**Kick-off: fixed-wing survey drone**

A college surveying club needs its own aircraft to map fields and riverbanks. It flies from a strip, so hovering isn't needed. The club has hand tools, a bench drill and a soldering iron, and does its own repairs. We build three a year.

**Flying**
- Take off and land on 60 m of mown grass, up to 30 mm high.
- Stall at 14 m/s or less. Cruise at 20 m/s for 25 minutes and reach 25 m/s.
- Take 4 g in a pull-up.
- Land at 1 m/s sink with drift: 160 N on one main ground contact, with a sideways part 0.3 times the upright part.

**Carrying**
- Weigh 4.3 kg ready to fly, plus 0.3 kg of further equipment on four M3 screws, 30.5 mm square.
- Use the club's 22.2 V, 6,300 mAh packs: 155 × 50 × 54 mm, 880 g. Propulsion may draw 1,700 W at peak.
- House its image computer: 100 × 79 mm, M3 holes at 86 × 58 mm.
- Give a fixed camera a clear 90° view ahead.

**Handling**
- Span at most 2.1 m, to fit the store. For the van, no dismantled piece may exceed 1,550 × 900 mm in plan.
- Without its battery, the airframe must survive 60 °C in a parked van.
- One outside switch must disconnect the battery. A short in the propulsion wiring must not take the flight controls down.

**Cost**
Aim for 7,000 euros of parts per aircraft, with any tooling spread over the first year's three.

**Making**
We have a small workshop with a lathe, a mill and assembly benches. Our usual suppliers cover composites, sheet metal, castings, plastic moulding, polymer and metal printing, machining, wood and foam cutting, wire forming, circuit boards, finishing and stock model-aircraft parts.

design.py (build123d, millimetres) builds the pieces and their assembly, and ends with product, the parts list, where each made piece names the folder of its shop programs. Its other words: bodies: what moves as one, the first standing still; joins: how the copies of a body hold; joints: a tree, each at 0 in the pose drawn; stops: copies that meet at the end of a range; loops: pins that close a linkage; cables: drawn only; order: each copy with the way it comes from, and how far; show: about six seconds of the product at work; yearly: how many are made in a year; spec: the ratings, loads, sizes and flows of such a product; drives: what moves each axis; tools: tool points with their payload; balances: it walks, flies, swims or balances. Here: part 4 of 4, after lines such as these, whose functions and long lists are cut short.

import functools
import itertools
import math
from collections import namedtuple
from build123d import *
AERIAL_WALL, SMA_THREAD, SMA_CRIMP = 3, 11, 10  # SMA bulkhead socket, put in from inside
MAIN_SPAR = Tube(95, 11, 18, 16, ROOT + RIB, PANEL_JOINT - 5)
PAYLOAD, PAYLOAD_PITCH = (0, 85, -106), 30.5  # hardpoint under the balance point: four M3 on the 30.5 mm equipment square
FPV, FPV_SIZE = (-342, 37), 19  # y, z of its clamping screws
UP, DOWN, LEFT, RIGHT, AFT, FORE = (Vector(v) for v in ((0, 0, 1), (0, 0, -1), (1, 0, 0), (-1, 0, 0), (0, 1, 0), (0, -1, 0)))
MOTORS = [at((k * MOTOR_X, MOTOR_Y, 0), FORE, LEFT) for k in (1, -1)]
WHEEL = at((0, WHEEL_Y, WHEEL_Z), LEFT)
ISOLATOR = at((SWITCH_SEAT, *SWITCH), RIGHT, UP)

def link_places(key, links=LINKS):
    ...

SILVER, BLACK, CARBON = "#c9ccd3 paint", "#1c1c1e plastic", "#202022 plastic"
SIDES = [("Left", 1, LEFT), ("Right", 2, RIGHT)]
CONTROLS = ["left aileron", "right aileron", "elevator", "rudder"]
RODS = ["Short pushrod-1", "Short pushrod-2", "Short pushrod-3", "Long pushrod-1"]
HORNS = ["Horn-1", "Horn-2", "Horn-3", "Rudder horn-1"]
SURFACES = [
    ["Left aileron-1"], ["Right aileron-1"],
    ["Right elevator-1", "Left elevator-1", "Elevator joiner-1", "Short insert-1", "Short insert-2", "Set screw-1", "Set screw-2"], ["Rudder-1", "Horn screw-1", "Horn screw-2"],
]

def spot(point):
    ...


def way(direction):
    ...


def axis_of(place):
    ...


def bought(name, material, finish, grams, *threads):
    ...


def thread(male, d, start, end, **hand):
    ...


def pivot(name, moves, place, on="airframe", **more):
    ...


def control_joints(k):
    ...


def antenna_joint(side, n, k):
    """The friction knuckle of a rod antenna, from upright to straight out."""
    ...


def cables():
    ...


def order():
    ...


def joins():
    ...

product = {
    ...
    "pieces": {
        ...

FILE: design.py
        "Pitot tube": bought("pitot-static tube 4 mm, with an 8 mm plug and two hose barbs", "aluminium", "#e6e6e8 paint", 4),
        "Nose camera": bought("USB camera module with M12 lens, 5 V 1 W", "PC", "#101014 plastic", 22),
        "Canopy camera": bought("FPV camera 19 mm, 12 V 1 W", "PC", BLACK, 9, *(thread(False, 2, (k * FPV_SIZE / 2, 0, 0), (k * 5, 0, 0)) for k in (1, -1))),
        "Mushroom antenna": bought("mushroom antenna 5.8 GHz on SMA bulkhead", "PC", "#3a3430 plastic", 7, thread(True, 6.35, (0, 0, 0), (0, 0, -7))),
        "Antenna socket": bought("SMA bulkhead socket 1/4-36 x 11, crimped on the radio's cable", "brass", "brass", 2, thread(True, 6.35, (0, 0, 0), (0, 0, SMA_THREAD))),
        "Antenna base": bought("swivel rod antenna 2.4 GHz with friction hinge and SMA plug", "brass", BLACK, 5, thread(False, 6.35, (0, 0, 3), (0, 0, SMA_THREAD - AERIAL_WALL))),
        "Antenna rod": bought("swivel rod antenna 2.4 GHz with friction hinge and SMA plug", "TPE", "#1d2026 plastic", 11),
        "Bulkhead nut": bought("SMA bulkhead nut 1/4-36", "brass", "brass", 0.4, thread(False, 6.35, (0, 0, 0), (0, 0, 2))),
        "Dipole": bought("shortened T dipole antenna 868 MHz, end-loaded", "TPE", BLACK, 3),
    },
    "bodies": {
        "airframe": [],
        **{f"{side.lower()} rotor": [f"Motor can-{n}", f"{side} motor bell-1", f"{side} propeller-1", f"Propeller washer-{n}", f"{side} spinner nut-1"] for side, n, _ in SIDES},
        **{name: [*SURFACES[k], HORNS[k], f"Link ball-{k + 1}", f"Link nut-{k + 1}"] for k, name in enumerate(CONTROLS)},
        **{f"{name} arm": [f"Servo arm-{k + 1}"] for k, name in enumerate(CONTROLS)},
        **{f"{name} rod": [RODS[k], f"Rod nut-{k + 1}", f"Link socket-{k + 1}", f"Keeper-{k + 1}"] for k, name in enumerate(CONTROLS)},
        "tail wheel": ["Wheel hub-1", "Tyre-1"],
        "knob": ["Isolator knob-1"],
        **{f"{side.lower()} antenna": [f"Antenna rod-{n}"] for side, n, _ in SIDES},
    },
    "joins": joins(),
    "joints": [
        *(pivot(f"{side.lower()} propeller", f"{side.lower()} rotor", MOTORS[n - 1]) for side, n, _ in SIDES),
        *(joint for k in range(4) for joint in control_joints(k)),
        pivot("tail wheel", "tail wheel", WHEEL),
        pivot("isolator", "knob", ISOLATOR, range=[0, 90], holds_by=["Isolator-1", "Isolator knob-1"]),
        *(antenna_joint(side.lower(), n, out.X) for side, n, out in SIDES),
    ],
    "stops": [{"joint": "isolator", "at": angle, "between": ["Isolator knob-1", "Isolator-1"]} for angle in (0, 90)],
    "loops": [{"between": [f"{name} rod", name], "type": "ball", "at": spot(place.position), "axis": way(axis_of(place))} for name, place in zip(CONTROLS, link_places("ball"))],
    "drives": [
        # 500 rpm a volt is 0.0191 N m an ampere: 28 A and 38 A. The propeller takes 36 A for 31 N at rest, and turns 9,700 rpm in flight.
        *({"joint": f"{side.lower()} propeller", "by": [f"Motor stator-{n}", f"Motor can-{n}"], "rated": 0.5, "peak": 0.7, "speed": 58000, "brake": False} for side, n, _ in SIDES),
        *({"joint": f"{name} servo", "by": [f"Servo-{k + 1}", f"Servo arm-{k + 1}"], "rated": 0.15, "peak": 0.45, "speed": 500, "brake": False} for k, name in enumerate(CONTROLS)),
    ],
    "tools": [{"on": "Centre section-1", "at": spot(PAYLOAD), "payload_kg": 0.3}],  # further equipment, screwed to the hardpoint
    "balances": True,  # it flies
    # Rails:
    #   22.2 V, 80 A peak: battery, XT90, 100 A fuse, isolator, XT90 on the power board (10 AWG). The isolator cuts every drive.
    #     Like all flight packs the battery has no cut-out: the autopilot limits the current and turns home at low voltage, and the charger watches the cells by the balance lead.
    #   22.2 V, 38 A peak, twice: a 50 A fuse on the board, XT60, 12 AWG to the wing's 60 A controller, three phases on to the motor; throttle from the autopilot.
    #   The four regulators branch off ahead of those two fuses, each behind a 3 A fuse of its own: a short in a wing leaves the controls and the other motor alive.
    #   6 V, 3 A (4 A peak), twice: a regulator, JST VH plug and 22 AWG pair to each of the autopilot's two servo rails. A: right aileron and elevator. B: left aileron and rudder.
    #     A stalled servo takes 1.3 A, so a rail 2.6 A. Each servo has a three-core lead with a plug at the last joint; its potentiometer is inside.
    #   5 V, 3 A: board regulator to the autopilot on four cores and a four-pole JST XH, with the current and voltage signals.
    #     From it, on four cores each: satellite receiver (CAN), telemetry radio and control receiver (serial), airspeed sensor (I2C).
    #   12 V, 3 A: board regulator to the computer with its fan (which feeds the nose camera by USB) and to the video transmitter (which feeds the canopy camera).
    #     Each has a two-pole JST XH on the board: no lead fits the socket of another voltage.
    #   Coaxial leads: radio to both rod antennas (2.4 GHz), receiver to the dipole (868 MHz), video transmitter to the mushroom (5.8 GHz). Two hoses join the pitot tube to its sensor.
    "cables": cables(),
    "order": order(),
    "show": [
        {"move": {"left aileron servo": 26, "right aileron servo": 26, "elevator servo": 25, "rudder servo": 30}, "seconds": 0.8},
        {"move": {"left aileron servo": -26, "right aileron servo": -26, "elevator servo": -25, "rudder servo": -30}, "seconds": 1.2},
        {"move": {"left aileron servo": 0, "right aileron servo": 0, "elevator servo": 0, "rudder servo": 0, "left propeller": -360, "right propeller": 360}, "seconds": 1},
        {"move": {"left propeller": -1800, "right propeller": 1800, "elevator servo": 22, "tail wheel": 720}, "seconds": 1.5, "steady": True},
        {"move": {"left propeller": -3240, "right propeller": 3240, "elevator servo": 0, "left aileron servo": 20, "right aileron servo": 20, "rudder servo": 15}, "seconds": 1.5, "steady": True},
    ],
    "spec": {
        "size": [1900, None, None],
        "grams": 4300,
        "volts": 22.2,
        "watts": 1700,
        "loads": [  # of one side; the other is its mirror image
            {"on": "Motor mount-1", "newtons": 35, "way": way(FORE), "at": spot(MOTORS[0].position)},  # full thrust
            {"on": "Main spar-1", "newtons": 100, "way": way(UP), "at": spot((450, MAIN_SPAR.y, MAIN_SPAR.z))},
            {"on": "Foot-1", "newtons": 160, "way": [0.3, 0, 1]},  # a landing at 1 m/s, with drift
        ],
    },
}
